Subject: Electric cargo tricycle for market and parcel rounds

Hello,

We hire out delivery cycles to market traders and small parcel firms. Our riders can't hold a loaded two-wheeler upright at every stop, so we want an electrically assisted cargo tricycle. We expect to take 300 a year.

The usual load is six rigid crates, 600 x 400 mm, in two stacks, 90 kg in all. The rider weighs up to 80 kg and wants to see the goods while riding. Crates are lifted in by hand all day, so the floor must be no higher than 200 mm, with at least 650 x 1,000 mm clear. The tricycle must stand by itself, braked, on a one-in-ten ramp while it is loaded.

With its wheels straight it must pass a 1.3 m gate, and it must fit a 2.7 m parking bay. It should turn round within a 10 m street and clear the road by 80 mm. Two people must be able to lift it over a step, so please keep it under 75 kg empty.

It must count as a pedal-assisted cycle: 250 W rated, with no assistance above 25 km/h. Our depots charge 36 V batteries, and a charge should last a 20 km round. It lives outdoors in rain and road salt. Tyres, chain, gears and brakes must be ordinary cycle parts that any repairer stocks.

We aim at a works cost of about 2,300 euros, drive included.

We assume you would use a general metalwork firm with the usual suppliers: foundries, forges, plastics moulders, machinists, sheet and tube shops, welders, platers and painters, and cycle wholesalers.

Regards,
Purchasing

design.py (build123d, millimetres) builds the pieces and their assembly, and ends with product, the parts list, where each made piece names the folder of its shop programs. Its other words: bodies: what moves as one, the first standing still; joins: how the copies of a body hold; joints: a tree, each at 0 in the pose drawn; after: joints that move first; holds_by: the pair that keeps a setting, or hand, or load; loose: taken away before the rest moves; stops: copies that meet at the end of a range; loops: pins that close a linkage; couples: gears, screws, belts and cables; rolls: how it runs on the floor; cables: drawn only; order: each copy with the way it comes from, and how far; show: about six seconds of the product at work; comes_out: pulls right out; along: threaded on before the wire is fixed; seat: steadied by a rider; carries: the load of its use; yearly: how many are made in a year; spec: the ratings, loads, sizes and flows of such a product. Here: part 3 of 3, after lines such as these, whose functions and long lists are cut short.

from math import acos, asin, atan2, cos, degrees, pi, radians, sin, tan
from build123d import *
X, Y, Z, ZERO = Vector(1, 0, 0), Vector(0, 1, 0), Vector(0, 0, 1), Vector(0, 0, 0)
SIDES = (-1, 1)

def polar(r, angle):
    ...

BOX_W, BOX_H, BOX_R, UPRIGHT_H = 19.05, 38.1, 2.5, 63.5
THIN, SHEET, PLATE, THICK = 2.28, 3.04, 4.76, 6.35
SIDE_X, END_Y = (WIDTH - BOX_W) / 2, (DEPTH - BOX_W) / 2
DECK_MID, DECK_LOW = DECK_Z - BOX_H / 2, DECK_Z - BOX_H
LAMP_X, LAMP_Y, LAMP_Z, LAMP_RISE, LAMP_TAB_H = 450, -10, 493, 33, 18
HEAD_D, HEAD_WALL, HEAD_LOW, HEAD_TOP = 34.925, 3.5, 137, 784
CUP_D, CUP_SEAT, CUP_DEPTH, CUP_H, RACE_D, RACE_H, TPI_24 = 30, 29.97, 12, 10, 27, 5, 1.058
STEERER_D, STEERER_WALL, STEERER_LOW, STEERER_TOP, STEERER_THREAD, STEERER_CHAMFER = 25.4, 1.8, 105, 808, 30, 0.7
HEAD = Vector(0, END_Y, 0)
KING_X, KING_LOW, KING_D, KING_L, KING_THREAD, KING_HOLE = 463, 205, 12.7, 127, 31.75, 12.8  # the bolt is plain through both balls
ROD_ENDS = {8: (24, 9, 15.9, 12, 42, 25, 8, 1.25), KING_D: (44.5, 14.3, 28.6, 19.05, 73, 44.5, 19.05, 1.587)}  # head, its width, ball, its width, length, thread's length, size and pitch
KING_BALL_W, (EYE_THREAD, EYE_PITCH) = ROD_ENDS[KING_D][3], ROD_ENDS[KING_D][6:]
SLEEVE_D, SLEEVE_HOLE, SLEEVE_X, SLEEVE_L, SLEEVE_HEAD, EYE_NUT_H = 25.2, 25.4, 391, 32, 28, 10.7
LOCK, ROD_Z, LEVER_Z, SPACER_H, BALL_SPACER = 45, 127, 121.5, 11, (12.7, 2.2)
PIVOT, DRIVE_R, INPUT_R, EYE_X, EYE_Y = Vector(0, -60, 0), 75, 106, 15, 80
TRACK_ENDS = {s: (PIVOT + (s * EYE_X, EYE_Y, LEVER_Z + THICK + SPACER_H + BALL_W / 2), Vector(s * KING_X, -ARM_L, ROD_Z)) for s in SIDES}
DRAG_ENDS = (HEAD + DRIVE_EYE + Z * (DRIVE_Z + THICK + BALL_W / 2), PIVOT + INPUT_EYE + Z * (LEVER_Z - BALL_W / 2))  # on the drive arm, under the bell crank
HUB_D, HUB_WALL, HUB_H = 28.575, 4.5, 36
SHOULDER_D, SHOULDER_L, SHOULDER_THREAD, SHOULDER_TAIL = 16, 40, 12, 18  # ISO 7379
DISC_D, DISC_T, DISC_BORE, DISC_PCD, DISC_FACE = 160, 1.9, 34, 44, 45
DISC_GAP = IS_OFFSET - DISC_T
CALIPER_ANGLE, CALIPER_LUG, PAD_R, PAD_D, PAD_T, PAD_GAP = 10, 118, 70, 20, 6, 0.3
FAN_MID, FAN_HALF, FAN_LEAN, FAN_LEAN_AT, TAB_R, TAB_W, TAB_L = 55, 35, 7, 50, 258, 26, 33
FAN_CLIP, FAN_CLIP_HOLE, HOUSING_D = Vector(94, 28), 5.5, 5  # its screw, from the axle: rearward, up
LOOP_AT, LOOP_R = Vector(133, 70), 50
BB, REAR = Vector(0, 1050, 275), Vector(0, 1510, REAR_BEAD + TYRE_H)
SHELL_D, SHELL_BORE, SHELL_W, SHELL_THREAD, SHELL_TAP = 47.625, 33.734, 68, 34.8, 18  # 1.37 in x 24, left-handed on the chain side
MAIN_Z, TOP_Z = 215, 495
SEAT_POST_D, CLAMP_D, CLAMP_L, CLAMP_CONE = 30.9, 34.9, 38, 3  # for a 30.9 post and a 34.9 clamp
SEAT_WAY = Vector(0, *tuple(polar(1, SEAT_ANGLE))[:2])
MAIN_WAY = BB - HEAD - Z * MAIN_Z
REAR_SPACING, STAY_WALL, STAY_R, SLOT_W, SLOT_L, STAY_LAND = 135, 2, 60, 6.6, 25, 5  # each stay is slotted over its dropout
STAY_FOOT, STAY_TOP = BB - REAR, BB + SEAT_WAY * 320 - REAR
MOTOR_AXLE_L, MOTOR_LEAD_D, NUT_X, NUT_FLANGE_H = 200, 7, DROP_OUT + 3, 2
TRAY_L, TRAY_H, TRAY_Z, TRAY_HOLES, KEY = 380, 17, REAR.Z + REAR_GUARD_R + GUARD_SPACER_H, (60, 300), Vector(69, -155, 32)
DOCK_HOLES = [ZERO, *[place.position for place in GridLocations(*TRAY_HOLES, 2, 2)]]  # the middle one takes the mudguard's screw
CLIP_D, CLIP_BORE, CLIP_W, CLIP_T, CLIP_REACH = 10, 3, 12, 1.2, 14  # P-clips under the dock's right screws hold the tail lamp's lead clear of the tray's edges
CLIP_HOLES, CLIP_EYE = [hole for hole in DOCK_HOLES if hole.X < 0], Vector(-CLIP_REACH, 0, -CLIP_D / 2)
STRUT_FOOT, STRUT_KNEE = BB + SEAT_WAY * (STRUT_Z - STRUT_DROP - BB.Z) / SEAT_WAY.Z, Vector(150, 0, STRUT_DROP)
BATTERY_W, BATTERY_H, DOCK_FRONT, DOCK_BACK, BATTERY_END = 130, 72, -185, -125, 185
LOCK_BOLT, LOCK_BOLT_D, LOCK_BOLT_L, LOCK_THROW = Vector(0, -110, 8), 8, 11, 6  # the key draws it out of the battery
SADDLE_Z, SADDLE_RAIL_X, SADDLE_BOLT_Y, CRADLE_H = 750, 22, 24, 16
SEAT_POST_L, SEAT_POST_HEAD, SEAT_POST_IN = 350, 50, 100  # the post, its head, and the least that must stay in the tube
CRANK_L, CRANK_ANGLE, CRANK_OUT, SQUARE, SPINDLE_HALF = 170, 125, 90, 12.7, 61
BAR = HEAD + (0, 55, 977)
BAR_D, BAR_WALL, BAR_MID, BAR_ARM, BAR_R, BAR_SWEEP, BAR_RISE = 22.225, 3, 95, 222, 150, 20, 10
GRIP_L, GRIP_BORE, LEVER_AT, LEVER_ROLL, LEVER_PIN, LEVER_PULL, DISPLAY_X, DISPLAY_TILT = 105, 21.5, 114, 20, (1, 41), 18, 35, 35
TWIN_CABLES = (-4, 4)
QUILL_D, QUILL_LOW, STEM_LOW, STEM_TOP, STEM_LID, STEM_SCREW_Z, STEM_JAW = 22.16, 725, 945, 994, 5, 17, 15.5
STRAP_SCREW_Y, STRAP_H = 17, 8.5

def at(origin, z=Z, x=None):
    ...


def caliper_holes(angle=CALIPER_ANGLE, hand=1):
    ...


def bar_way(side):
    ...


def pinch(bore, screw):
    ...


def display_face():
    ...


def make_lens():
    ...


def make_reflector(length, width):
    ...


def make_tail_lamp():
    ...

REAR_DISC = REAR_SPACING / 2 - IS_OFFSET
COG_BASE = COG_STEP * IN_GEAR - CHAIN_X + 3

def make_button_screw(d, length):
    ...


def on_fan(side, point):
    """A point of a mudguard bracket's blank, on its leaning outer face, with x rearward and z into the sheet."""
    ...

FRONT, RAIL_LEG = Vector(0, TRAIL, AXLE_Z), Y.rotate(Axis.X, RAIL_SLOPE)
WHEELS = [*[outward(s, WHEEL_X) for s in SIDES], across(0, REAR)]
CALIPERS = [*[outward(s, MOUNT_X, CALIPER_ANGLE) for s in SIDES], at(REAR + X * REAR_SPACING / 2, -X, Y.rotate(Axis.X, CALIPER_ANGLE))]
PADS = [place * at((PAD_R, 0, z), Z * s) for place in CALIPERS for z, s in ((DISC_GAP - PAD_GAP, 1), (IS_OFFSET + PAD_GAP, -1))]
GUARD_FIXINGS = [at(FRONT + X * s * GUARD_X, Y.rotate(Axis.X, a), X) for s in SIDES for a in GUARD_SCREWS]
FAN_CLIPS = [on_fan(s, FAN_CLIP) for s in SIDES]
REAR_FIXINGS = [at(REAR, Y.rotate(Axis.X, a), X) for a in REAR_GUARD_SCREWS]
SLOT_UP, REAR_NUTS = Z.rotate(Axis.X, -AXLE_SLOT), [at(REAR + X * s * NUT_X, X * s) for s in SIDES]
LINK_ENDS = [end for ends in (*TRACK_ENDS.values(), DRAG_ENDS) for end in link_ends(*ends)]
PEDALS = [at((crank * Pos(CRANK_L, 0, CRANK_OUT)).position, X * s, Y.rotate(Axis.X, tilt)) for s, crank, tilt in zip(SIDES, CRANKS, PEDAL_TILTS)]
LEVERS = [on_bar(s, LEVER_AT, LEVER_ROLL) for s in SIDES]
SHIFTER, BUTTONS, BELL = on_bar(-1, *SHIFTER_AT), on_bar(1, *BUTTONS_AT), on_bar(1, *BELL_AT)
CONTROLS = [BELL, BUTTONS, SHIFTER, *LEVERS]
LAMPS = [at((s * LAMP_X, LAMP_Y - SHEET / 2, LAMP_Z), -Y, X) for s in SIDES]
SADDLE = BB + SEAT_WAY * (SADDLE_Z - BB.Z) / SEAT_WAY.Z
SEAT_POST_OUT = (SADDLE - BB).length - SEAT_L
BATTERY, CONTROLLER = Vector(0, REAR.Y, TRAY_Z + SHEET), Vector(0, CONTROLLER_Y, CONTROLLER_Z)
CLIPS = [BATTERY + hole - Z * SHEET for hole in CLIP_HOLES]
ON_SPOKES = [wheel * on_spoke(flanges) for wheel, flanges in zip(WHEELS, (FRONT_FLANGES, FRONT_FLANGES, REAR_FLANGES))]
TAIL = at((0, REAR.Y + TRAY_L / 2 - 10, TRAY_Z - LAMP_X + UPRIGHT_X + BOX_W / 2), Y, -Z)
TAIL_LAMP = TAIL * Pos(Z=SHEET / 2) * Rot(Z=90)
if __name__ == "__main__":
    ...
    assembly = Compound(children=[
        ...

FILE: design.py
        *[place * Pos(0, LAMP_RISE, 20) * make_lens() for place in LAMPS],  # Lamp lens
        *[place * Pos(Z=15) * make_reflector(35, 21) for place in LAMPS],  # Lamp reflector
        *[place * at(Z * -SHEET, -Z) * make_button_screw(5, 12) for place in LAMPS],  # Thread-locked lamp screw
        TAIL_LAMP * make_tail_lamp(),  # Tail lamp-1
        TAIL_LAMP * Pos(Z=15) * make_reflector(76, 26),  # Tail lamp lens-1
        TAIL * at(Z * -SHEET / 2, -Z) * make_button_screw(5, 12),  # Thread-locked lamp screw-3
    ])


# ---- The product


def n(name, *numbers):
    return [f"{name}-{k}" for k in numbers or (1,)]


def of(k, **counts):
    """Side k's copies of pieces of which each side has so many."""
    return [f"{name.replace('_', ' ')}-{(k - 1) * count + i + 1}" for name, count in counts.items() for i in range(count)]


def made(material, finish, *names):
    return {name: {"folder": name.lower().replace(" ", "_"), "material": material, "finish": finish} for name in names}

def bought(what, finish, material, grams, *threads):
    return {"bought": what, "finish": finish, "material": material, "grams": grams, "threads": list(threads)}


def thread(male, d, pitch, a, b):  # those of the LH parts, the left pedal and the bracket's cartridge are left-handed, but listed alike
    return {"male": male, "d": d, "pitch": pitch, "from": a, "to": b}


def rod_end(eye, ball, what, bore, grams):
    length, threaded, d, pitch = ROD_ENDS[bore][4:]
    return {eye: bought(what, ZINC, STEEL, grams, thread(True, d, pitch, X * (length - threaded), X * length)), ball: bought(what, STEEL, STEEL, grams // 3)}


def pinch_thread(bore, d, pitch):
    return thread(False, d, pitch, pinch(bore, d) - Z * (1.5 * d + 0.75), pinch(bore, d) - Z * 3 * d)


def disc_threads(face, inward):
    return [thread(False, 5, 0.8, polar(DISC_PCD / 2, a) + Z * face, polar(DISC_PCD / 2, a) + Z * (face + 9.5 * inward)) for a in range(0, 360, 60)]


def put(copies, way=None, travel=60, **more):
    return {"put": copies if isinstance(copies, list) else [copies], **({"from": Vector(way).normalized(), "travel": travel} if way else {}), **more}


def group(name, steps, way, travel, **more):
    return [{"group": name, "steps": steps}, put("@" + name, way, travel, **more)]


def hinge(name, on, point, axis, **more):
    return {"name": name, "type": "hinge", "on": on, "moves": name, "at": point, "axis": axis, **more}


def cable(d, *through):
    return {"d": d, "finish": "black rubber", "through": [[body, Vector(point), Vector(way).normalized()] for body, point, way in through]}


def spot(body, place, point, way):
    return body, (place * Pos(point)).position, (place * Pos(Vector(point) + way)).position - (place * Pos(point)).position


S355, STEEL, ALU, BLACK, ZINC = "structural steel S355", "steel", "aluminium", "black paint", "zinc steel"
HAND = {1: "right", 2: "left"}
PAIRS = list(zip((1, 2), SIDES))
LEVER_PARTS = {hand: [f"{hand.title()} brake lever-1", f"{hand.title()} lever body-1"] for hand in HAND.values()}
TYRES, CALIPER_COPIES = ["Tyre-1", "Tyre-2", "Rear tyre-1"], ["Caliper-1", "Mirrored caliper-1", "Caliper-2"]
PAD_NAMES = [f"{wheel} {pad}" for wheel in ("right", "left", "rear") for pad in ("pad", "far pad")]
STEM, DISPLAY = "quill stem 22.2 with a two-bolt clamp", "LCD display 36 V with switch and clamps"
MOTOR, WHEEL = "laced 507 wheel with geared hub motor 36 V 250 W", "laced 406 wheel with a single-sided disc hub"
CALIPER, BRACKET, DOCK = "dual-piston cable disc caliper with return spring, for an IS rear mount and a 160 disc", "bottom bracket 68 x 122 with pedal sensor", "dock with T-rail, contacts and key lock with a sprung bolt"
LAMP, POST = "LED front lamp 36 V 2 W with reflector", "seat post 30.9 x 350 with rail clamp"
REAR_LAMP = "LED carrier tail lamp 36 V 0.5 W with red reflector"

PIECES = {
    **made(S355, BLACK, "Front member", "Side member", "Cross member", "Rear member", "Deck gusset", "Rear upright", "Side upright", "Side gusset", "Sleeve",
           "Right rail", "Left rail", "Lower gusset", "Upper gusset", "Lamp tab", "Pivot plate", "Stop pin", "Head tube", "Main tube", "Top tube", "Seat tube",
           "Bracket shell", "Chain stay", "Right seat stay", "Left seat stay", "Chain stay bridge", "Seat stay bridge", "Right dropout", "Left dropout", "Rack hoop", "Rack strut", "Rack top", "Battery tray",
           "Controller plate", "Right mudguard bracket", "Left mudguard bracket"),
    **made(S355, ZINC, "Steerer", "Crown", "Drive arm", "Bell crank", "Crank hub", "Track rod", "Drag link", "Ball spacer", "Knuckle", "Steering arm", "Drop post",
           "Caliper block", "Caliper plate", "Bearing spacer"),
    **made("aluminium 6061-T6", ALU, "Handlebar", "Mudguard spacer"),
    **made("alloy steel 42CrMo4", ZINC, "Stub axle"),
    **made("phosphor bronze", "bronze", "Pivot bush"),
    "Brake disc": bought("six-bolt brake disc 160", "stainless steel", "stainless steel 420", 130),
    "Thread-locked disc screw": {"bought": "ISO7380 M5x10 A2-70", "finish": "stainless steel", "material": "stainless steel 304"},
    "Mudguard": bought("mudguard 48 wide for a 20 inch wheel", BLACK, ALU, 130),
    "Rear mudguard": bought("mudguard 48 wide for a 24 inch wheel", BLACK, ALU, 210),
    "Rail plug": bought("ribbed plug for tube 22.2 x 3", "black plastic", "LDPE", 2),
    "Lower cup": bought("lower ball headset 1 inch JIS", "blackened steel", STEEL, 35),
    "Crown race": bought("lower ball headset 1 inch JIS", "blackened steel", STEEL, 20),
    "Upper cup": bought("upper ball headset 1 inch JIS", "blackened steel", STEEL, 35),
    "Screwed race": bought("upper ball headset 1 inch JIS", "blackened steel", STEEL, 30, thread(False, STEERER_D, TPI_24, ZERO, Z * 11)),
    "Headset nut": bought("headset lock nut 1 in x 24", "blackened steel", STEEL, 20, thread(False, STEERER_D, TPI_24, ZERO, Z * 8)),
    "Stem quill": bought(STEM, "stainless steel", "stainless steel 304", 280),
    "Stem wedge": bought(STEM, ZINC, STEEL, 40, thread(False, 8, 1.25, ZERO, Z * 20)),
    "Stem head": bought(STEM, BLACK, ALU, 130, *[thread(False, 6, 1, (0, -0.5, s * STEM_SCREW_Z), (0, -STEM_JAW, s * STEM_SCREW_Z)) for s in SIDES]),
    "Stem bolt": bought(STEM, ZINC, STEEL, 100, thread(True, 8, 1.25, Z * -220, Z * -270)),
    "Stem cap": bought(STEM, BLACK, ALU, 35),
    "Grip": bought("handlebar grip 22.2", "dark grey rubber", "rubber", 50),
    **{f"{hand} {part}": bought(f"{kind} parking pin, return spring and cut-off switch", *what)
       for hand, kind in (("Right", "cable brake lever with"), ("Left", "twin-cable brake lever with balance bar,"))
       for part, what in (("lever body", (BLACK, ALU, 70, pinch_thread(BAR_D, 4, 0.7))), ("brake lever", ("dark grey paint", ALU, 35)))},
    "Shifter": bought("trigger shifter, 7 speeds", "black plastic", "PA6-GF30", 110, pinch_thread(BAR_D, 4, 0.7)),
    "Button pad": bought("button pad for the display", "black plastic", "PA6-GF30", 30, pinch_thread(BAR_D, 4, 0.7)),
    "Bell": bought("bicycle bell", BLACK, ALU, 30, pinch_thread(BAR_D, 4, 0.7)),
    "Display": bought(DISPLAY, "black plastic", "PA6-GF30", 130, *[thread(False, 4, 0.7, (s * DISPLAY_X, e * STRAP_SCREW_Y, 0.5), (s * DISPLAY_X, e * STRAP_SCREW_Y, STRAP_H)) for s in SIDES for e in SIDES]),
    "Screen": bought(DISPLAY, "grey plastic", "acrylic", 5),
    "Display strap": bought(DISPLAY, "black plastic", "PA6-GF30", 4),
    **rod_end("Link end", "Link ball", "rod end M8 male, ISO 12240-4", 8, 26),
    **rod_end("LH link end", "LH link ball", "rod end M8 male, left-hand thread, ISO 12240-4", 8, 26),
    "LH link lock nut": bought("thin nut M8, left-hand thread", ZINC, STEEL, 3, thread(False, 8, 1.25, ZERO, Z * 4)),
    "Retaining washer": bought("large washer ISO 7093 for M8", ZINC, STEEL, 6),
    **rod_end("Kingpin eye", "Kingpin ball", "heavy-duty rod end, bore 1/2 in, 3/4 in x 16 male, heat-treated 42CrMo4 of 900 MPa yield", KING_D, 190),
    "Eye lock nut": bought("jam nut 3/4 in x 16", ZINC, STEEL, 35, thread(False, EYE_THREAD, EYE_PITCH, ZERO, Z * EYE_NUT_H)),
    "Kingpin": bought("hexagon bolt 1/2 in x 20, 5 in long, SAE grade 5", ZINC, STEEL, 140, thread(True, KING_D, 1.27, Z * (KING_THREAD - KING_L), Z * -KING_L)),
    "Kingpin nut": bought("nylon-insert lock nut 1/2 in x 20", ZINC, STEEL, 20, thread(False, KING_D, 1.27, ZERO, Z * 15)),
    "Kingpin washer": bought("hardened SAE washer 1/2 in", ZINC, STEEL, 8),
    "Kingpin shim": bought("shim washer 1/2 x 7/8 in", STEEL, STEEL, 1),
    "Pivot screw": bought("shoulder screw ISO 7379 16 x 40", ZINC, STEEL, 110, thread(True, SHOULDER_THREAD, 1.75, -Z * SHOULDER_L, -Z * (SHOULDER_L + SHOULDER_TAIL))),
    "Front hub": bought(WHEEL, BLACK, ALU, 450, *disc_threads(-DISC_FACE, 1)),
    **{name: bought("sealed ball bearing 6003-2RS", STEEL, "bearing steel 100Cr6", grams) for name, grams in (("Inner ring", 12), ("Outer ring", 27))},  # balls and seals are drawn with the outer ring
    "Thread-locked wheel screw": bought("flanged button screw ISO 7380-2, M10 x 20", ZINC, STEEL, 20, thread(True, 10, 1.5, ZERO, Z * -20)),
    "Front rim": bought(WHEEL, ALU, ALU, 480),
    "Motor shell": bought(MOTOR, BLACK, ALU, 2400, *disc_threads(REAR_DISC, -1), thread(True, 34.9, TPI_24, Z * COG_BASE, Z * -38)),
    "Motor axle": bought(MOTOR, "blackened steel", STEEL, 480, *[thread(True, 12, 1.25, Z * s * REAR_SPACING / 2, Z * s * MOTOR_AXLE_L / 2) for s in SIDES]),
    "Rear rim": bought(MOTOR, ALU, ALU, 480),
    "Torque washer": bought("torque washer for a 12 x 10 axle", ZINC, STEEL, 12),
    "Rear nut": bought("serrated flange lock nut M12 x 1.25", ZINC, STEEL, 20, thread(False, 12, 1.25, ZERO, Z * 12)),
    "Right axle cap": bought("push-on cap for an M12 axle nut", "black plastic", "LDPE", 4),
    "Left axle cap": bought("push-on cap for an M12 axle nut, with an outlet for the motor's lead", "black plastic", "LDPE", 4),
    "Tyre": bought("tyre 47-406 with inner tube", "dark grey rubber", "rubber", 750),
    "Rear tyre": bought("tyre 47-507 with inner tube", "dark grey rubber", "rubber", 900),
    "Spoke reflector": bought("clip-on spoke reflector", "orange plastic", "acrylic", 12),
    **{name: bought(CALIPER, BLACK, ALU, 170, *[thread(False, 6, 1, hole, hole + Z * (DISC_GAP - 1)) for hole in caliper_holes(0, hand)]) for name, hand in (("Caliper", -1), ("Mirrored caliper", 1))},
    "Brake pad": bought(CALIPER, "dark grey paint", STEEL, 15),
    "Freewheel": bought("screw-on freewheel 14-28, 7 speeds", STEEL, STEEL, 450, thread(False, 34.9, TPI_24, Z * COG_BASE, Z * -39)),
    "Derailleur": bought("rear derailleur with tension spring, 7 speeds", BLACK, ALU, 300),
    "Derailleur bolt": bought("rear derailleur with tension spring, 7 speeds", "blackened steel", STEEL, 20, thread(True, 10, 1, Z * -14, Z * -22)),
    "Chain": bought("roller chain 1/2 x 3/32 in", STEEL, STEEL, 320),
    "Bracket cartridge": bought(BRACKET, STEEL, STEEL, 130, thread(True, SHELL_THREAD, TPI_24, Z * -SHELL_W / 2, Z * (14 - SHELL_W / 2))),
    "Pedal sensor": bought(BRACKET, BLACK, ALU, 40, thread(True, SHELL_THREAD, TPI_24, Z * SHELL_W / 2, Z * (SHELL_W / 2 - 14))),
    "Spindle": bought(BRACKET, "blackened steel", STEEL, 170, *[thread(False, 8, 1, Z * s * SPINDLE_HALF, Z * s * (SPINDLE_HALF - 17)) for s in SIDES]),
    **{name: bought(what, ALU, ALU, grams, thread(False, 14.29, 1.27, (CRANK_L, 0, CRANK_OUT), (CRANK_L, 0, CRANK_OUT - 14)))
       for name, what, grams in (("Chainset", "square-taper crank 170 with 34-tooth ring and guard", 480), ("Left crank", "square-taper crank 170", 230))},
    "Crank bolt": bought("crank bolt M8 x 1", ZINC, STEEL, 15, thread(True, 8, 1, ZERO, Z * -16)),
    **{f"{hand.title()} pedal{part}": bought(f"{hand} pedal 9/16 in x 20 with reflectors", *what) for hand in HAND.values() for part, what in (
        ("", (ALU, ALU, 150)), (" axle", ("blackened steel", STEEL, 80, thread(True, 14.29, 1.27, ZERO, Z * -13))), (" reflector", ("orange plastic", "acrylic", 2)))},
    "Seat collar": bought("seat clamp 34.9", ALU, ALU, 25, pinch_thread(CLAMP_D, 5, 0.8)),
    "Seat post": bought(POST, ALU, ALU, 340),
    "Saddle plate": bought(POST, ALU, ALU, 30, thread(False, 8, 1.25, (0, SADDLE_BOLT_Y, 3.5), (0, SADDLE_BOLT_Y, 11.5))),
    "Saddle bolt": bought(POST, ZINC, STEEL, 18, thread(True, 8, 1.25, ZERO, Z * -28)),
    "Saddle": bought("saddle on steel rails", "#34363a plastic", STEEL, 520),  # foam on a plastic shell; only the rails are steel
    "Battery": bought("sealed battery 36 V 13 Ah with protection board, thermistor and fuse", "black plastic", "PC-ABS", 3200),
    "Lock bolt": bought(DOCK, ZINC, STEEL, 4),
    "Dock": bought(DOCK, BLACK, ALU, 550, *[thread(False, 5, 0.8, hole, hole + Z * 11) for hole in DOCK_HOLES]),
    "Battery key": bought("pair of keys for the dock's lock", "black plastic", "PA6", 20),
    "Cable clip": bought("rubber-lined P-clip for a 3 mm lead, M5", ZINC, STEEL, 4),
    "Housing clip": bought("rubber-lined P-clip for a 5 mm brake housing, M5", ZINC, STEEL, 4),
    "Controller": bought("motor controller 36 V 15 A", BLACK, ALU, 450),
    "Lamp": bought(LAMP, "dark grey plastic", "PA6-GF30", 60, thread(False, 5, 0.8, ZERO, Z * 11)),  # the thread is a metal insert
    "Lamp lens": bought(LAMP, "clear", "PC", 4),
    "Lamp reflector": bought(LAMP, "white plastic", "acrylic", 2),
    "Tail lamp": bought(REAR_LAMP, "black plastic", "PA6-GF30", 40, thread(False, 5, 0.8, ZERO, Z * 11)),
    "Tail lamp lens": bought(REAR_LAMP, "red plastic", "acrylic", 5),
    **{name: {"bought": size, "finish": ZINC} for size, names in {
        "ISO4762 M6x30": ["Stem screw"], "ISO4762 M4x12": ["Pinch screw"], "ISO4762 M4x16": ["Strap screw"], "ISO4762 M5x16": ["Collar screw"],
        "ISO4017 M10x35": ["Thread-locked block screw"], "ISO4762 M6x16": ["Thread-locked caliper screw"],
        "ISO7380 M8x45": ["Track bolt"], "ISO7380 M8x30": ["Drag bolt"], "ISO4017 M8x30": ["Thread-locked post screw"],
        "ISO7380 M5x25": ["Mudguard screw"], "ISO7380 M5x12": ["Controller screw", "Clip screw", "Thread-locked lamp screw", "Thread-locked dock screw"],
        "ISO7040 M5": ["Mudguard nut", "Controller nut", "Clip nut"], "ISO7040 M8": ["Link nut"], "ISO4032 M12": ["Thread-locked pivot nut"],
        "ISO4035 M8": ["Link lock nut"], "ISO7089 M14": ["Axle washer"], "ISO4032 M14x1.5": ["Thread-locked axle nut"]}.items() for name in names},
}
PIECES["Steerer"]["threads"] = [thread(True, STEERER_D, TPI_24, Z * (STEERER_TOP - STEERER_LOW), Z * (STEERER_TOP - STEERER_LOW - STEERER_THREAD))]

# The shifter's triggers, the derailleur's swing, the parking pins and the bell's striker move inside their units, and are drawn at rest
BODIES = {
    "frame": n("Front member"),
    "steering": ["Steerer-1", "Crown-1", "Drive arm-1", "Crown race-1", "Screwed race-1", "Headset nut-1", "Stem quill-1", "Stem wedge-1", "Stem bolt-1", "Stem head-1", "Stem cap-1",
                 "Handlebar-1", "Shifter-1", "Button pad-1", "Bell-1", "Display-1", "Screen-1", "Drag bolt-1", "Link ball-3", "Link nut-3", "Retaining washer-5",
                 *of(1, Stem_screw=2, Grip=2, Right_lever_body=1, Left_lever_body=1, Pinch_screw=5, Display_strap=2, Strap_screw=4)],
    "drag link": ["Drag link-1", *of(3, Link_end=1, Link_lock_nut=1, LH_link_end=1, LH_link_lock_nut=1)],
    "bell crank": ["Bell crank-1", "Crank hub-1", "Pivot bush-1", "Drag bolt-2", *n("Link ball", 1, 2), "LH link ball-3", *n("Link nut", 1, 2, 4), *n("Retaining washer", 1, 3, 6),
                   *of(1, Ball_spacer=2, Track_bolt=2)],
    # The freewheel's pawls and the motor's clutch let this wheel coast; here it turns with the chain
    "rear wheel": ["Motor shell-1", "Rear rim-1", "Rear tyre-1", "Spoke reflector-3", "Freewheel-1", "Brake disc-3", *n("Thread-locked disc screw", *range(13, 19))],
    "cranks": ["Spindle-1", "Chainset-1", "Left crank-1", "Right pedal axle-1", "Left pedal axle-1", *n("Crank bolt", 1, 2)],
    **{pad: n("Brake pad", k) for k, pad in enumerate(PAD_NAMES, 1)},
    "saddle": of(1, Seat_post=1, Saddle=1, Saddle_plate=1, Saddle_bolt=1),
    "key": n("Battery key"),
    "lock": n("Lock bolt"),
    "battery": n("Battery"),
}
for k, hand in HAND.items():
    BODIES[f"{hand} rod"] = of(k, Track_rod=1, Link_end=1, Link_lock_nut=1, LH_link_end=1, LH_link_lock_nut=1)
    BODIES[f"{hand} knuckle"] = [f"{hand.title()} mudguard bracket-1", f"LH link ball-{k}", f"Retaining washer-{2 * k}", CALIPER_COPIES[k - 1], *of(
        k, Knuckle=1, Steering_arm=1, Drop_post=1, Kingpin=1, Kingpin_ball=2, Kingpin_shim=1, Kingpin_washer=1, Kingpin_nut=1, Stub_axle=1, Axle_washer=1, Caliper_block=1, Caliper_plate=1,
        Mudguard=1, Mudguard_spacer=2, Mudguard_screw=2, Mudguard_nut=2, Housing_clip=1, Clip_screw=1, Clip_nut=1, Inner_ring=2, Bearing_spacer=1,
        **{"Thread-locked " + name: count for name, count in (("post screw", 1), ("axle nut", 1), ("wheel screw", 1), ("block screw", 2), ("caliper screw", 2))})]
    BODIES[f"{hand} wheel"] = of(k, Front_hub=1, Front_rim=1, Tyre=1, Spoke_reflector=1, Outer_ring=2, Brake_disc=1, **{"Thread-locked disc screw": 6})
    BODIES[f"{hand} lever"] = n(f"{hand.title()} brake lever")
    BODIES[f"{hand} pedal"] = [f"{hand.title()} pedal-1", *n(f"{hand.title()} pedal reflector", 1, 2)]

# MIG welds: each copy, and those that it is welded to
WELDS = {"Head tube-1": ["Main tube-1", "Top tube-1"], "Seat tube-1": ["Top tube-1", "Bracket shell-1"], "Bracket shell-1": ["Main tube-1"],
         "Stop pin-1": ["Rear member-1"], "Pivot plate-1": ["Cross member-2"], "Controller plate-1": ["Top tube-1"], "Battery tray-1": [*n("Rack hoop", 1, 2), "Lamp tab-3"],
         "Rack top-1": n("Rack hoop", 1, 2), "Rack strut-1": ["Seat tube-1", "Battery tray-1"], "Drive arm-1": ["Steerer-1", "Crown-1"], "Bell crank-1": ["Crank hub-1"]}

for k, hand in HAND.items():
    rail, stay, dropout = [f"{hand.title()} {name}-1" for name in ("rail", "seat stay", "dropout")]
    WELDS |= {f"Side member-{k}": ["Front member-1", *n("Cross member", 1, 2, 3, 4), *of(k, Rear_member=1, Side_upright=1, Side_gusset=1, Deck_gusset=2)],
              f"Cross member-{3 * k - 2}": n("Deck gusset", k, k + 2), f"Rear member-{k}": ["Head tube-1", *of(k, Rear_upright=1, Lower_gusset=1)],
              f"Side upright-{k}": of(k, Side_gusset=1, Sleeve=2, Lamp_tab=1), rail: ["Head tube-1", *of(k, Side_member=1, Rear_upright=1, Side_upright=1, Upper_gusset=1)],
              f"Lower gusset-{k}": ["Head tube-1", f"Rear upright-{k}"], f"Upper gusset-{k}": ["Head tube-1"], f"Side gusset-{k}": of(k, Sleeve=2),
              f"Chain stay-{k}": ["Bracket shell-1", "Chain stay bridge-1"], stay: ["Seat tube-1", "Seat stay bridge-1"], dropout: [f"Chain stay-{k}", stay, *n("Rack hoop", 1, 2)],
              f"Steering arm-{k}": of(k, Knuckle=1, Drop_post=1)}

JOINS = [*[[a, b, "weld"] for a, others in WELDS.items() for b in others],
         *[[cup, "Head tube-1", "press"] for cup in ("Lower cup-1", "Upper cup-1")],  # a light press fit: both go in with high-strength retaining compound, on bare, degreased seats
         ["Crown race-1", "Crown-1", "press"], ["Pivot bush-1", "Crank hub-1", "press"],
         *[[f"Outer ring-{k}", f"Front hub-{(k + 1) // 2}", "press"] for k in (1, 2, 3, 4)], *[[f"Grip-{k}", "Handlebar-1", "press"] for k in HAND],
         *[[tyre, rim, "snap"] for tyre, rim in zip(TYRES, ("Front rim-1", "Front rim-2", "Rear rim-1"))],  # air holds the beads under the rim's hooks
         *[[f"Spoke reflector-{k}", hub, "clamp"] for k, hub in enumerate(("Front hub-1", "Front hub-2", "Motor shell-1"), 1)],
         *[[part, "Handlebar-1", "clamp"] for part in ("Stem head-1", "Right lever body-1", "Left lever body-1", "Shifter-1", "Button pad-1", "Bell-1", "Display-1")],
         *[[f"Rail plug-{k}", f"{hand.title()} rail-1", "press"] for k, hand in HAND.items()], *[[f"{hand.title()} axle cap-1", f"Rear nut-{k}", "press"] for k, hand in HAND.items()],
         ["Stem quill-1", "Steerer-1", "clamp"], ["Stem wedge-1", "Steerer-1", "clamp"],  # the wedge spreads inside the steerer, at any height that is set; one is drawn
         ["Seat collar-1", "Seat tube-1", "clamp"]]


def frame_steps():
    steps = [put("Side member-1"), put(n("Cross member", 1, 2, 3, 4), X), put("Side member-2", X), put("Front member-1", -Y), put("Rear member-1", Y), put("Head tube-1", X),
             put("Rear member-2", -Z), put(n("Deck gusset", 1, 2, 3, 4), Z), put("Pivot plate-1", Z), put("Stop pin-1", -Z), put(n("Rear upright", 1, 2), Z)]
    for k, s in PAIRS:
        steps += [put(f"Side upright-{k}", X * s), put(f"Side gusset-{k}", Z), put(of(k, Sleeve=2), X * s), put(f"Lamp tab-{k}", X * s), put(f"{HAND[k].title()} rail-1", Z, 450)]
    steps += [put(n("Lower gusset", 1, 2), -Y), put(n("Upper gusset", 1, 2), -Y), put(["Main tube-1", "Top tube-1"], Y), put("Bracket shell-1", MAIN_WAY), put("Seat tube-1", SEAT_WAY + Y * 0.3)]
    for k, hand in HAND.items():
        steps += group(f"{hand} stays", [put(f"{hand.title()} dropout-1"), put(f"Chain stay-{k}", STAY_FOOT), put(f"{hand.title()} seat stay-1", STAY_TOP)], Y, 60)
    steps += [put("Chain stay bridge-1", -STAY_FOOT), put("Seat stay bridge-1", -STAY_TOP)]
    return steps + [put(n("Rack hoop", 1, 2), Z), put("Rack strut-1", Y), put("Battery tray-1", Y, 420), put("Lamp tab-3", -Z), put("Rack top-1", Z), put("Controller plate-1", Z), put(n("Rail plug", 1, 2), -RAIL_LEG)]


def way(place, axis=Z):
    return spot("", place, ZERO, axis)[2]


def steering_steps():
    # The crown race is pressed on at the bench, with the drive arm on the anvil, before the steerer goes in
    steerer = [put("Steerer-1"), put("Crown-1", -Z), put("Drive arm-1", -Z), put("Crown race-1", Z, 720)]
    steps = [put("Lower cup-1", -Z), *group("steerer", steerer, -Z, 720),
             put(["Upper cup-1", "Screwed race-1"], Z), put("Headset nut-1", Z),
             *group("stem", [put("Stem quill-1"), put("Stem head-1", Z), put("Stem wedge-1", -Z), put("Stem bolt-1", Z, 280)], Z, 120),
             put("Handlebar-1", Y), put("Stem cap-1", Y), put(n("Stem screw", 1, 2), Y)]
    controls = ["Bell-1", "Button pad-1", "Shifter-1", *LEVER_PARTS.values()]
    for k, (control, place) in enumerate(zip(controls, CONTROLS), 1):
        steps += [put(control, way(place, X), 220), put(f"Pinch screw-{k}", way(place), 14)]
    steps += [put(f"Grip-{k}", bar_way(s), 120) for k, s in PAIRS]
    return steps + [*group("display", [put("Display-1"), put("Screen-1", display_face().z_dir)], Z, 60), put(n("Display strap", 1, 2), -Z), put(n("Strap screw", 1, 2, 3, 4), -Z)]


def link_steps(tube, k):
    return [put(tube)] + [step for link, place in zip(("Link", "LH link"), LINK_ENDS[2 * k - 2:]) for step in (
        put(f"{link} lock nut-{k}", way(place, -X)), put([f"{link} end-{k}", f"{link} ball-{k}"], way(place, -X)))]


def wheel_steps(k, side):
    return [put(TYRES[k - 1], X * side), put(f"Brake disc-{k}", X * -side, 80), put(of(k, **{"Thread-locked disc screw": 6}), X * -side), put(f"Spoke reflector-{k}", way(ON_SPOKES[k - 1], X))]


def caliper_steps(k):
    place = CALIPERS[k - 1]
    return [put([CALIPER_COPIES[k - 1], *of(k, Brake_pad=2)], way(place, X)), put(of(k, **{"Thread-locked caliper screw": 2}), way(place, -Z), 45)]


def front_steps(k, s):
    out, hand, into = X * s, HAND[k], way(FAN_CLIPS[k - 1])
    knuckle = [put(f"Knuckle-{k}"), put(f"Steering arm-{k}", -Y), put(f"Drop post-{k}", -Z), put(f"Stub axle-{k}", out), put(f"Axle washer-{k}", -out), put(f"Thread-locked axle nut-{k}", -out),
               *[put(part, out, 120) for part in (f"{hand.title()} mudguard bracket-1", f"Caliper block-{k}", f"Caliper plate-{k}", n("Thread-locked block screw", 2 * k - 1, 2 * k))],
               put(f"Housing clip-{k}", -into, 15), put(f"Clip screw-{k}", into, 15), put(f"Clip nut-{k}", -into, 12)]
    wheel = [put(of(k, Front_hub=1, Front_rim=1)), put([f"Inner ring-{2 * k - 1}", f"Outer ring-{2 * k - 1}"], -out), put(f"Bearing spacer-{k}", out, 90),
             put([f"Inner ring-{2 * k}", f"Outer ring-{2 * k}"], out), *wheel_steps(k, s)]
    steps = [put(of(k, Eye_lock_nut=2), out), *[put([f"Kingpin eye-{i}", f"Kingpin ball-{i}"], out) for i in (2 * k - 1, 2 * k)],
             *group(f"{hand} knuckle", knuckle, out, 80), put(f"Kingpin shim-{k}", -Y, 30), put(f"Kingpin-{k}", Z, 130), put(f"Kingpin washer-{k}", -Z), put(f"Kingpin nut-{k}", -Z),
             *group(f"{hand} rod", link_steps(f"Track rod-{k}", k), -Z, 60), put(f"Retaining washer-{2 * k}", -Z), put(f"Thread-locked post screw-{k}", -Z),
             *group(f"{hand} wheel", wheel, out, 120), put(f"Thread-locked wheel screw-{k}", out), *caliper_steps(k)]
    fixings = [(i, way(GUARD_FIXINGS[i - 1])) for i in (2 * k - 1, 2 * k)]
    return steps + [*[put(f"Mudguard spacer-{i}", up) for i, up in fixings], put(f"Mudguard-{k}", Y.rotate(Axis.X, FAN_MID)),
                    *[step for i, up in fixings for step in (put(f"Mudguard screw-{i}", up), put(f"Mudguard nut-{i}", -up, 12))],
                    put(of(k, Lamp=1, Lamp_lens=1, Lamp_reflector=1), -Y), put(f"Thread-locked lamp screw-{k}", Y)]


def linkage_steps():
    crank = [put("Bell crank-1"), put("Crank hub-1", Z), put("Pivot bush-1", -Z)]
    # Each spacer goes in between the mounted crank and its rod's ball, and is bolted at once
    rods = [step for k in HAND for step in (put(f"Ball spacer-{k}", Y, 30), put(f"Retaining washer-{2 * k - 1}", Z), put(f"Track bolt-{k}", Z), put(f"Link nut-{k}", -Z))]
    return [*group("bell crank", crank, -Z, 60), put("Pivot screw-1", -Z), put("Thread-locked pivot nut-1", Z), *rods, *group("drag link", link_steps("Drag link-1", 3), X, 40),
            put("Retaining washer-5", X, 30), put("Drag bolt-2", Z), put(["Drag bolt-1", "Retaining washer-6"], -Z), put("Link nut-4", -Z), put("Link nut-3", Z)]


def rear_guard_steps():
    steps = [put(["Dock-1", "Lock bolt-1"], Y, 420), put(n("Thread-locked dock screw", 3, 4), -Z, 15),
             *[put(f"{part}-{k}", -Z, 15) for k in (1, 2) for part in ("Cable clip", "Thread-locked dock screw")],
             put(["Tail lamp-1", "Tail lamp lens-1"], Y), put("Thread-locked lamp screw-3", -Y, 15), put("Mudguard spacer-5", -Z), put("Rear mudguard-1", -STAY_TOP)]
    steps += [put(f"Mudguard screw-{k}", way(place, -Z)) for k, place in enumerate(REAR_FIXINGS, 5)]
    return steps + [put(f"Mudguard nut-{k}", path=[way(place) * 12, way(place, -Y) * 60]) for k, place in enumerate(REAR_FIXINGS[:2], 5)]


def rear_steps():
    wheel = [put(["Motor shell-1", "Motor axle-1", "Rear rim-1"]), *wheel_steps(3, -1)]
    steps = [{"group": "rear wheel", "steps": [*wheel, put("Freewheel-1", -X, 90)]}, put("@rear wheel", path=[SLOT_UP * -36, Y.rotate(Axis.X, -75) * 450]),
             *caliper_steps(3), put("Derailleur-1", -X), put("Derailleur bolt-1", -X),
             put(["Bracket cartridge-1", "Spindle-1"], -X, 120), put("Pedal sensor-1", X), put("Chainset-1", -X), put("Left crank-1", X)]
    for k, s in PAIRS:
        pedal = f"{HAND[k].title()} pedal"
        steps += [put(f"Torque washer-{k}", X * s), put(f"Rear nut-{k}", X * s), put(f"{HAND[k].title()} axle cap-1", X * s),
                  put(f"Crank bolt-{k}", X * s), put([f"{pedal} axle-1", f"{pedal}-1", *n(f"{pedal} reflector", 1, 2)], X * s)]
    saddle = [put("Saddle-1"), put("Saddle plate-1", X, 160), put("Seat post-1", -Z), put("Saddle bolt-1", -Z, 30)]
    return steps + [put("Chain-1", in_place="threaded"), put("Seat collar-1", SEAT_WAY), *group("saddle", saddle, SEAT_WAY, 220), put("Collar screw-1", -X),
                    put("Battery key-1", X), put("Battery-1", Y, 420, aside={"Lock bolt-1": -Z * LOCK_THROW}),
                    put("Controller-1", Z), put(n("Controller screw", 1, 2, 3, 4), Z), put(n("Controller nut", 1, 2, 3, 4), -Z)]


def to_side(s, z, x, y):
    """Behind the lower gusset, round the rear corner and forward under the side member, clear of the load and the tyre."""
    return [("frame", (s * 70, END_Y + 16, z + 25), (s, 0, -0.5)), ("frame", (s * 335, END_Y + 18, z), X * s), ("frame", (s * 406, END_Y - 30, z - 14), (0, -1, -0.4)),
            ("frame", (s * 405, END_Y - 140, z - 57), (-0.2 * s, -1, -0.3)), *[("frame", (s * x, along, DECK_LOW - 3), -Y) for along in (370, y)]]


def column(x, y=24):
    return [("frame", (x, END_Y + y, 720), -Z), ("frame", (x, END_Y + y, 330), -Z)]


def along_main(x, z):
    return [("frame", (x, END_Y + 110, MAIN_Z + z + 14), MAIN_WAY), ("frame", (x, BB.Y - 90, BB.Z + z - 12), MAIN_WAY)]


def over_fan(knuckle, s):
    """A slack bow behind the kingpin, up through the clip, and over in a loop toward the caliper."""
    return [("frame", (s * 432, 106, 152), (s * 0.6, -0.5, 0.6)), *[spot(knuckle, on_fan(s, FAN_CLIP), CLIP_EYE + Y * s * end * CLIP_W / 2, Y * -s) for end in (1, -1)],
            spot(knuckle, on_fan(s, LOOP_AT + Y * LOOP_R), Z * -6, X), spot(knuckle, on_fan(s, LOOP_AT + X * LOOP_R), Z * -8, (0, s, -0.1))]


def to_caliper(wheel, place):
    """One arm in the caliper drives both pads."""
    return [spot(f"{wheel} {pad}", place, (CALIPER_LUG + out, 0, 7), -X) for pad, out in (("far pad", 6), ("pad", 0))]


def to_controller(x):
    return [("frame", (x, END_Y + 130, TOP_Z + 22), Y), ("frame", CONTROLLER + (x, -55, 20), Y)]


# Cable ties hold these to the tubes and through the gussets' small holes; the ties are left out
CABLES = [
    # Bowden cables: the left lever to both front calipers, the right one to the rear caliper, the shifter to the derailleur
    *[cable(HOUSING_D, spot("left lever", LEVERS[1], (-58, 44, TWIN_CABLES[k - 1]), -X), ("steering", BAR + (-25, -105 + 3 * s, -130), (-1, 0, -1.4)), *column(-48 - 3 * s), *to_side(s, 196, 394, 220),
            *over_fan(f"{HAND[k]} knuckle", s), *to_caliper(HAND[k], CALIPERS[k - 1])) for k, s in PAIRS],
    cable(HOUSING_D, spot("right lever", LEVERS[0], (-58, 44), -X), ("steering", BAR + (20, -112, -130), (1, 0, -1.5)), ("frame", (135, END_Y + 30, 500), -Z), *along_main(21, 0), ("frame", BB + (26, 0, 34), Y),
          ("frame", REAR + (87, -40, 85), (0, 1, 0.2)), ("frame", REAR + (82, 120, 112), (-0.15, 1, 0)), ("frame", REAR + (68, 165, 67), (-0.15, 0, -1)), *to_caliper("rear", CALIPERS[2])),
    cable(4, spot("steering", SHIFTER, (-36, 33, 0), -X), ("steering", BAR + (10, -98, -135), (1, 0, -1.2)), ("frame", (131, END_Y + 38, 500), -Z), *along_main(27, -8),
          ("frame", BB + (16, -30, -30), (-0.4, 1, -0.2)), ("frame", BB + (-10, 50, -32), (-0.3, 1, 0)), ("frame", REAR + (-84, -90, -22), Y), ("frame", REAR + (-79, -6, -45), (0, 1, -0.4))),
    # Sheathed leads with moulded plugs; each holds all its conductors
    cable(4, ("steering", BAR + (12, -17, 38), -Y), ("steering", BAR + (-55, -60, 0), -Z), ("steering", BAR + (-20, -25, -150), -Z), ("frame", (-8, END_Y + 26, 620), -Z), *to_controller(-8)),
    cable(3, spot("steering", BUTTONS, (-19, 22, 0), -X), ("steering", BAR + (55, -45, -25), -X), ("steering", BAR + (-12, -17, 38), Y)),
    *[cable(3, spot("steering", LEVERS[k - 1], (-42, 38), -X), ("steering", BAR + (s * 70, -35, -40), (-s, 0, -0.6)), ("steering", BAR + (s * 12, -24, -130), -Z), ("frame", (8 + 3 * s, END_Y + 26, 620), -Z), *to_controller(8 + 3 * s)) for k, s in PAIRS],
    *[cable(3, ("frame", CONTROLLER + (s * 20, -55, 20), -Y), ("frame", (s * 20, END_Y + 110, TOP_Z + 10), -Y), ("frame", (s * 20, END_Y + 26, 350), -Z), *to_side(s, 202, 388, 90),
            ("frame", (s * 405, 44, 145), (s * 0.4, -0.6, 1)), *[("frame", (s * 405, UPRIGHT_H / 2 + 2, z), Z) for z in (190, 440)], ("frame", (s * 428, 40, 500), (s, 0, 1)),
            spot("frame", LAMPS[k - 1], (0, LAMP_RISE, -22), Z)) for k, s in PAIRS],
    cable(3, ("frame", CONTROLLER + (-20, 55, 12), Y), ("frame", STRUT_FOOT + (-24, 6, -10), (0, 1, 0.6)), ("frame", CLIPS[0] + CLIP_EYE + (4, -70, -6), (-0.1, 1, 0.1)),
          *[("frame", place + CLIP_EYE, Y) for place in CLIPS], spot("frame", TAIL_LAMP, (40, 0, 6), -X)),
    cable(7, ("frame", BATTERY + (30, DOCK_FRONT, 25), -Y), ("frame", BB + (28, 110, 320), (0, -1, -0.6)), ("frame", CONTROLLER + (25, 55, 25), -Y)),
    cable(MOTOR_LEAD_D, ("frame", CONTROLLER + (20, 55, 12), Y), ("frame", BB + (26, 25, 140), -Z), ("frame", BB + (42, 150, 26), (0.3, 1, 0)), ("frame", REAR + (78, -130, 12), (0.3, 1, 0)),
          ("frame", REAR + (122, -45, 10), (0.5, 1, -0.2)), *[("frame", REAR + X * (MOTOR_AXLE_L / 2 + out), -X) for out in (6, 0)]),
    cable(3, ("frame", BB + (37, -8, 18), Z), ("frame", BB + (24, 15, 120), SEAT_WAY), ("frame", (24, BB.Y + 10, TOP_Z + 15), (0, -0.6, 1)), ("frame", CONTROLLER + (10, 55, 12), -Y)),
]

# Each pad: its name, what it rides on, its lever, its caliper and its disc. The levers' range ends where both pads bite; a further 11 degrees, to the grip, stretch the cables
BRAKES = [(pad, ("right knuckle", "left knuckle", "frame")[k // 2], ("left lever", "right lever")[k // 4], CALIPER_COPIES[k // 2], f"Brake disc-{k // 2 + 1}") for k, pad in enumerate(PAD_NAMES)]

product = {
    "name": "Electric cargo tricycle",
    "yearly": 300,
    "pieces": PIECES,
    "bodies": BODIES,
    "joins": JOINS,
    "joints": [
        hinge("steering", "frame", HEAD + Z * HEAD_TOP, Z, range=[-LOCK, LOCK]),
        # The rod ends are ball joints; as each ball moves in a level plane, they stand as hinges here and in the loops
        hinge("drag link", "steering", DRAG_ENDS[0], Z),
        hinge("bell crank", "frame", PIVOT + Z * (LEVER_Z + HUB_H / 2), Z),
        hinge("rear wheel", "frame", REAR, X),
        hinge("cranks", "frame", BB, X),
        # The collar squeezes the slit tube on the post; the range ends at the post's least insertion, beyond which it pulls out
        {"name": "saddle", "type": "slide", "on": "frame", "moves": "saddle", "at": SADDLE, "axis": SEAT_WAY, "comes_out": True, "holds_by": ["Seat tube-1", "Seat post-1"],
         "range": [SEAT_POST_HEAD - SEAT_POST_OUT, SEAT_POST_L - SEAT_POST_IN - SEAT_POST_OUT]},
        # Turning the key draws the bolt, whose spring and upper stop are inside the lock; here the key only pulls out, and the bolt stops on the battery
        {"name": "key", "type": "slide", "on": "frame", "moves": "key", "at": BATTERY + KEY, "axis": X, "range": [0, 25], "loose": True},
        {"name": "lock", "type": "slide", "on": "frame", "moves": "lock", "at": BATTERY + LOCK_BOLT, "axis": -Z, "range": [0, LOCK_THROW], "holds_by": ["Lock bolt-1", "Dock-1"]},
        {"name": "battery", "type": "slide", "on": "frame", "moves": "battery", "at": BATTERY, "axis": Y, "range": [0, BATTERY_END - DOCK_BACK], "after": {"lock": LOCK_THROW},
         "comes_out": True, "holds_by": ["Lock bolt-1", "Battery-1"]},
        *[joint for k, s in PAIRS for hand in [HAND[k]] for joint in (
            hinge(f"{hand} rod", "bell crank", TRACK_ENDS[s][0], Z),
            hinge(f"{hand} knuckle", "frame", (s * KING_X, 0, KING_LOW), Z),
            hinge(f"{hand} wheel", f"{hand} knuckle", WHEELS[k - 1].position, X),
            hinge(f"{hand} pedal", "cranks", PEDALS[k - 1].position, X),
            hinge(f"{hand} lever", "steering", (LEVERS[k - 1] * Pos(LEVER_PIN)).position, way(LEVERS[k - 1], -Z), range=[0, LEVER_PULL], holds_by="hand"))],
        *[{"name": pad, "type": "slide", "on": on, "moves": pad, "at": (place * Pos(Z=-PAD_T / 2)).position, "axis": way(place), "range": [0, PAD_GAP]} for (pad, on, *_), place in zip(BRAKES, PADS)],
    ],
    "stops": [{"joint": "battery", "at": 0, "between": ["Battery-1", "Dock-1"]}, {"joint": "saddle", "at": SEAT_POST_HEAD - SEAT_POST_OUT, "between": ["Seat post-1", "Seat tube-1"]},
              *[{"joint": "lock", "at": throw, "between": ["Lock bolt-1", other]} for throw, other in ((0, "Battery-1"), (LOCK_THROW, "Dock-1"))],
              *[{"joint": "steering", "at": s * LOCK, "between": ["Drive arm-1", "Stop pin-1"]} for s in SIDES],
              *[{"joint": f"{hand} lever", "at": 0, "between": parts} for hand, parts in LEVER_PARTS.items()],
              *[{"joint": pad, "at": gap, "between": [f"Brake pad-{k}", other]} for k, (pad, _, _, *others) in enumerate(BRAKES, 1) for gap, other in zip((0, PAD_GAP), others)]],
    "loops": [{"between": ["drag link", "bell crank"], "at": DRAG_ENDS[1], "axis": Z},
              *[{"between": [f"{HAND[k]} rod", f"{HAND[k]} knuckle"], "at": TRACK_ENDS[s][1], "axis": Z} for k, s in PAIRS]],

    "couples": [{"follows": "rear wheel", "drive": "cranks", "between": ["Freewheel-1", "Chainset-1"], "belt": "Chain-1"},
                *[{"follows": pad, "drive": lever, "ratio": PAD_GAP / LEVER_PULL, "cable": True} for pad, _, lever, *_ in BRAKES]],
    "rolls": {"along": -Y, "wheels": [["right wheel", "Tyre-1"], ["left wheel", "Tyre-2"], ["rear wheel", "Rear tyre-1"]], "driven_by": "rear wheel"},
    "cables": CABLES,
    "order": [*frame_steps(), *steering_steps(), *front_steps(1, -1), *front_steps(2, 1), *linkage_steps(), *rear_guard_steps(), *rear_steps()],
    "show": [{"move": {"steering": LOCK}, "seconds": 0.8}, {"move": {"steering": -LOCK}, "seconds": 1.3}, {"move": {"steering": 0}, "seconds": 0.7}, {"light": True, "seconds": 0.4},
             {"move": {"cranks": 180, "right pedal": -180, "left pedal": -180}, "seconds": 2.3}, {"move": {"right lever": LEVER_PULL, "left lever": LEVER_PULL}, "seconds": 0.5}],
    "carries": [{"on": n("Cross member", 1, 2, 3, 4), "newtons": 1000}, {"on": ["Saddle-1"], "newtons": 900}],  # the front and rear members share a full load
    "seat": "Saddle-1",
    "spec": {"volts": 36, "watts": 250, "ip": 54, "use": "bicycle, outdoor", "size": [1175, 2410, 1085], "grams": 65800},
}
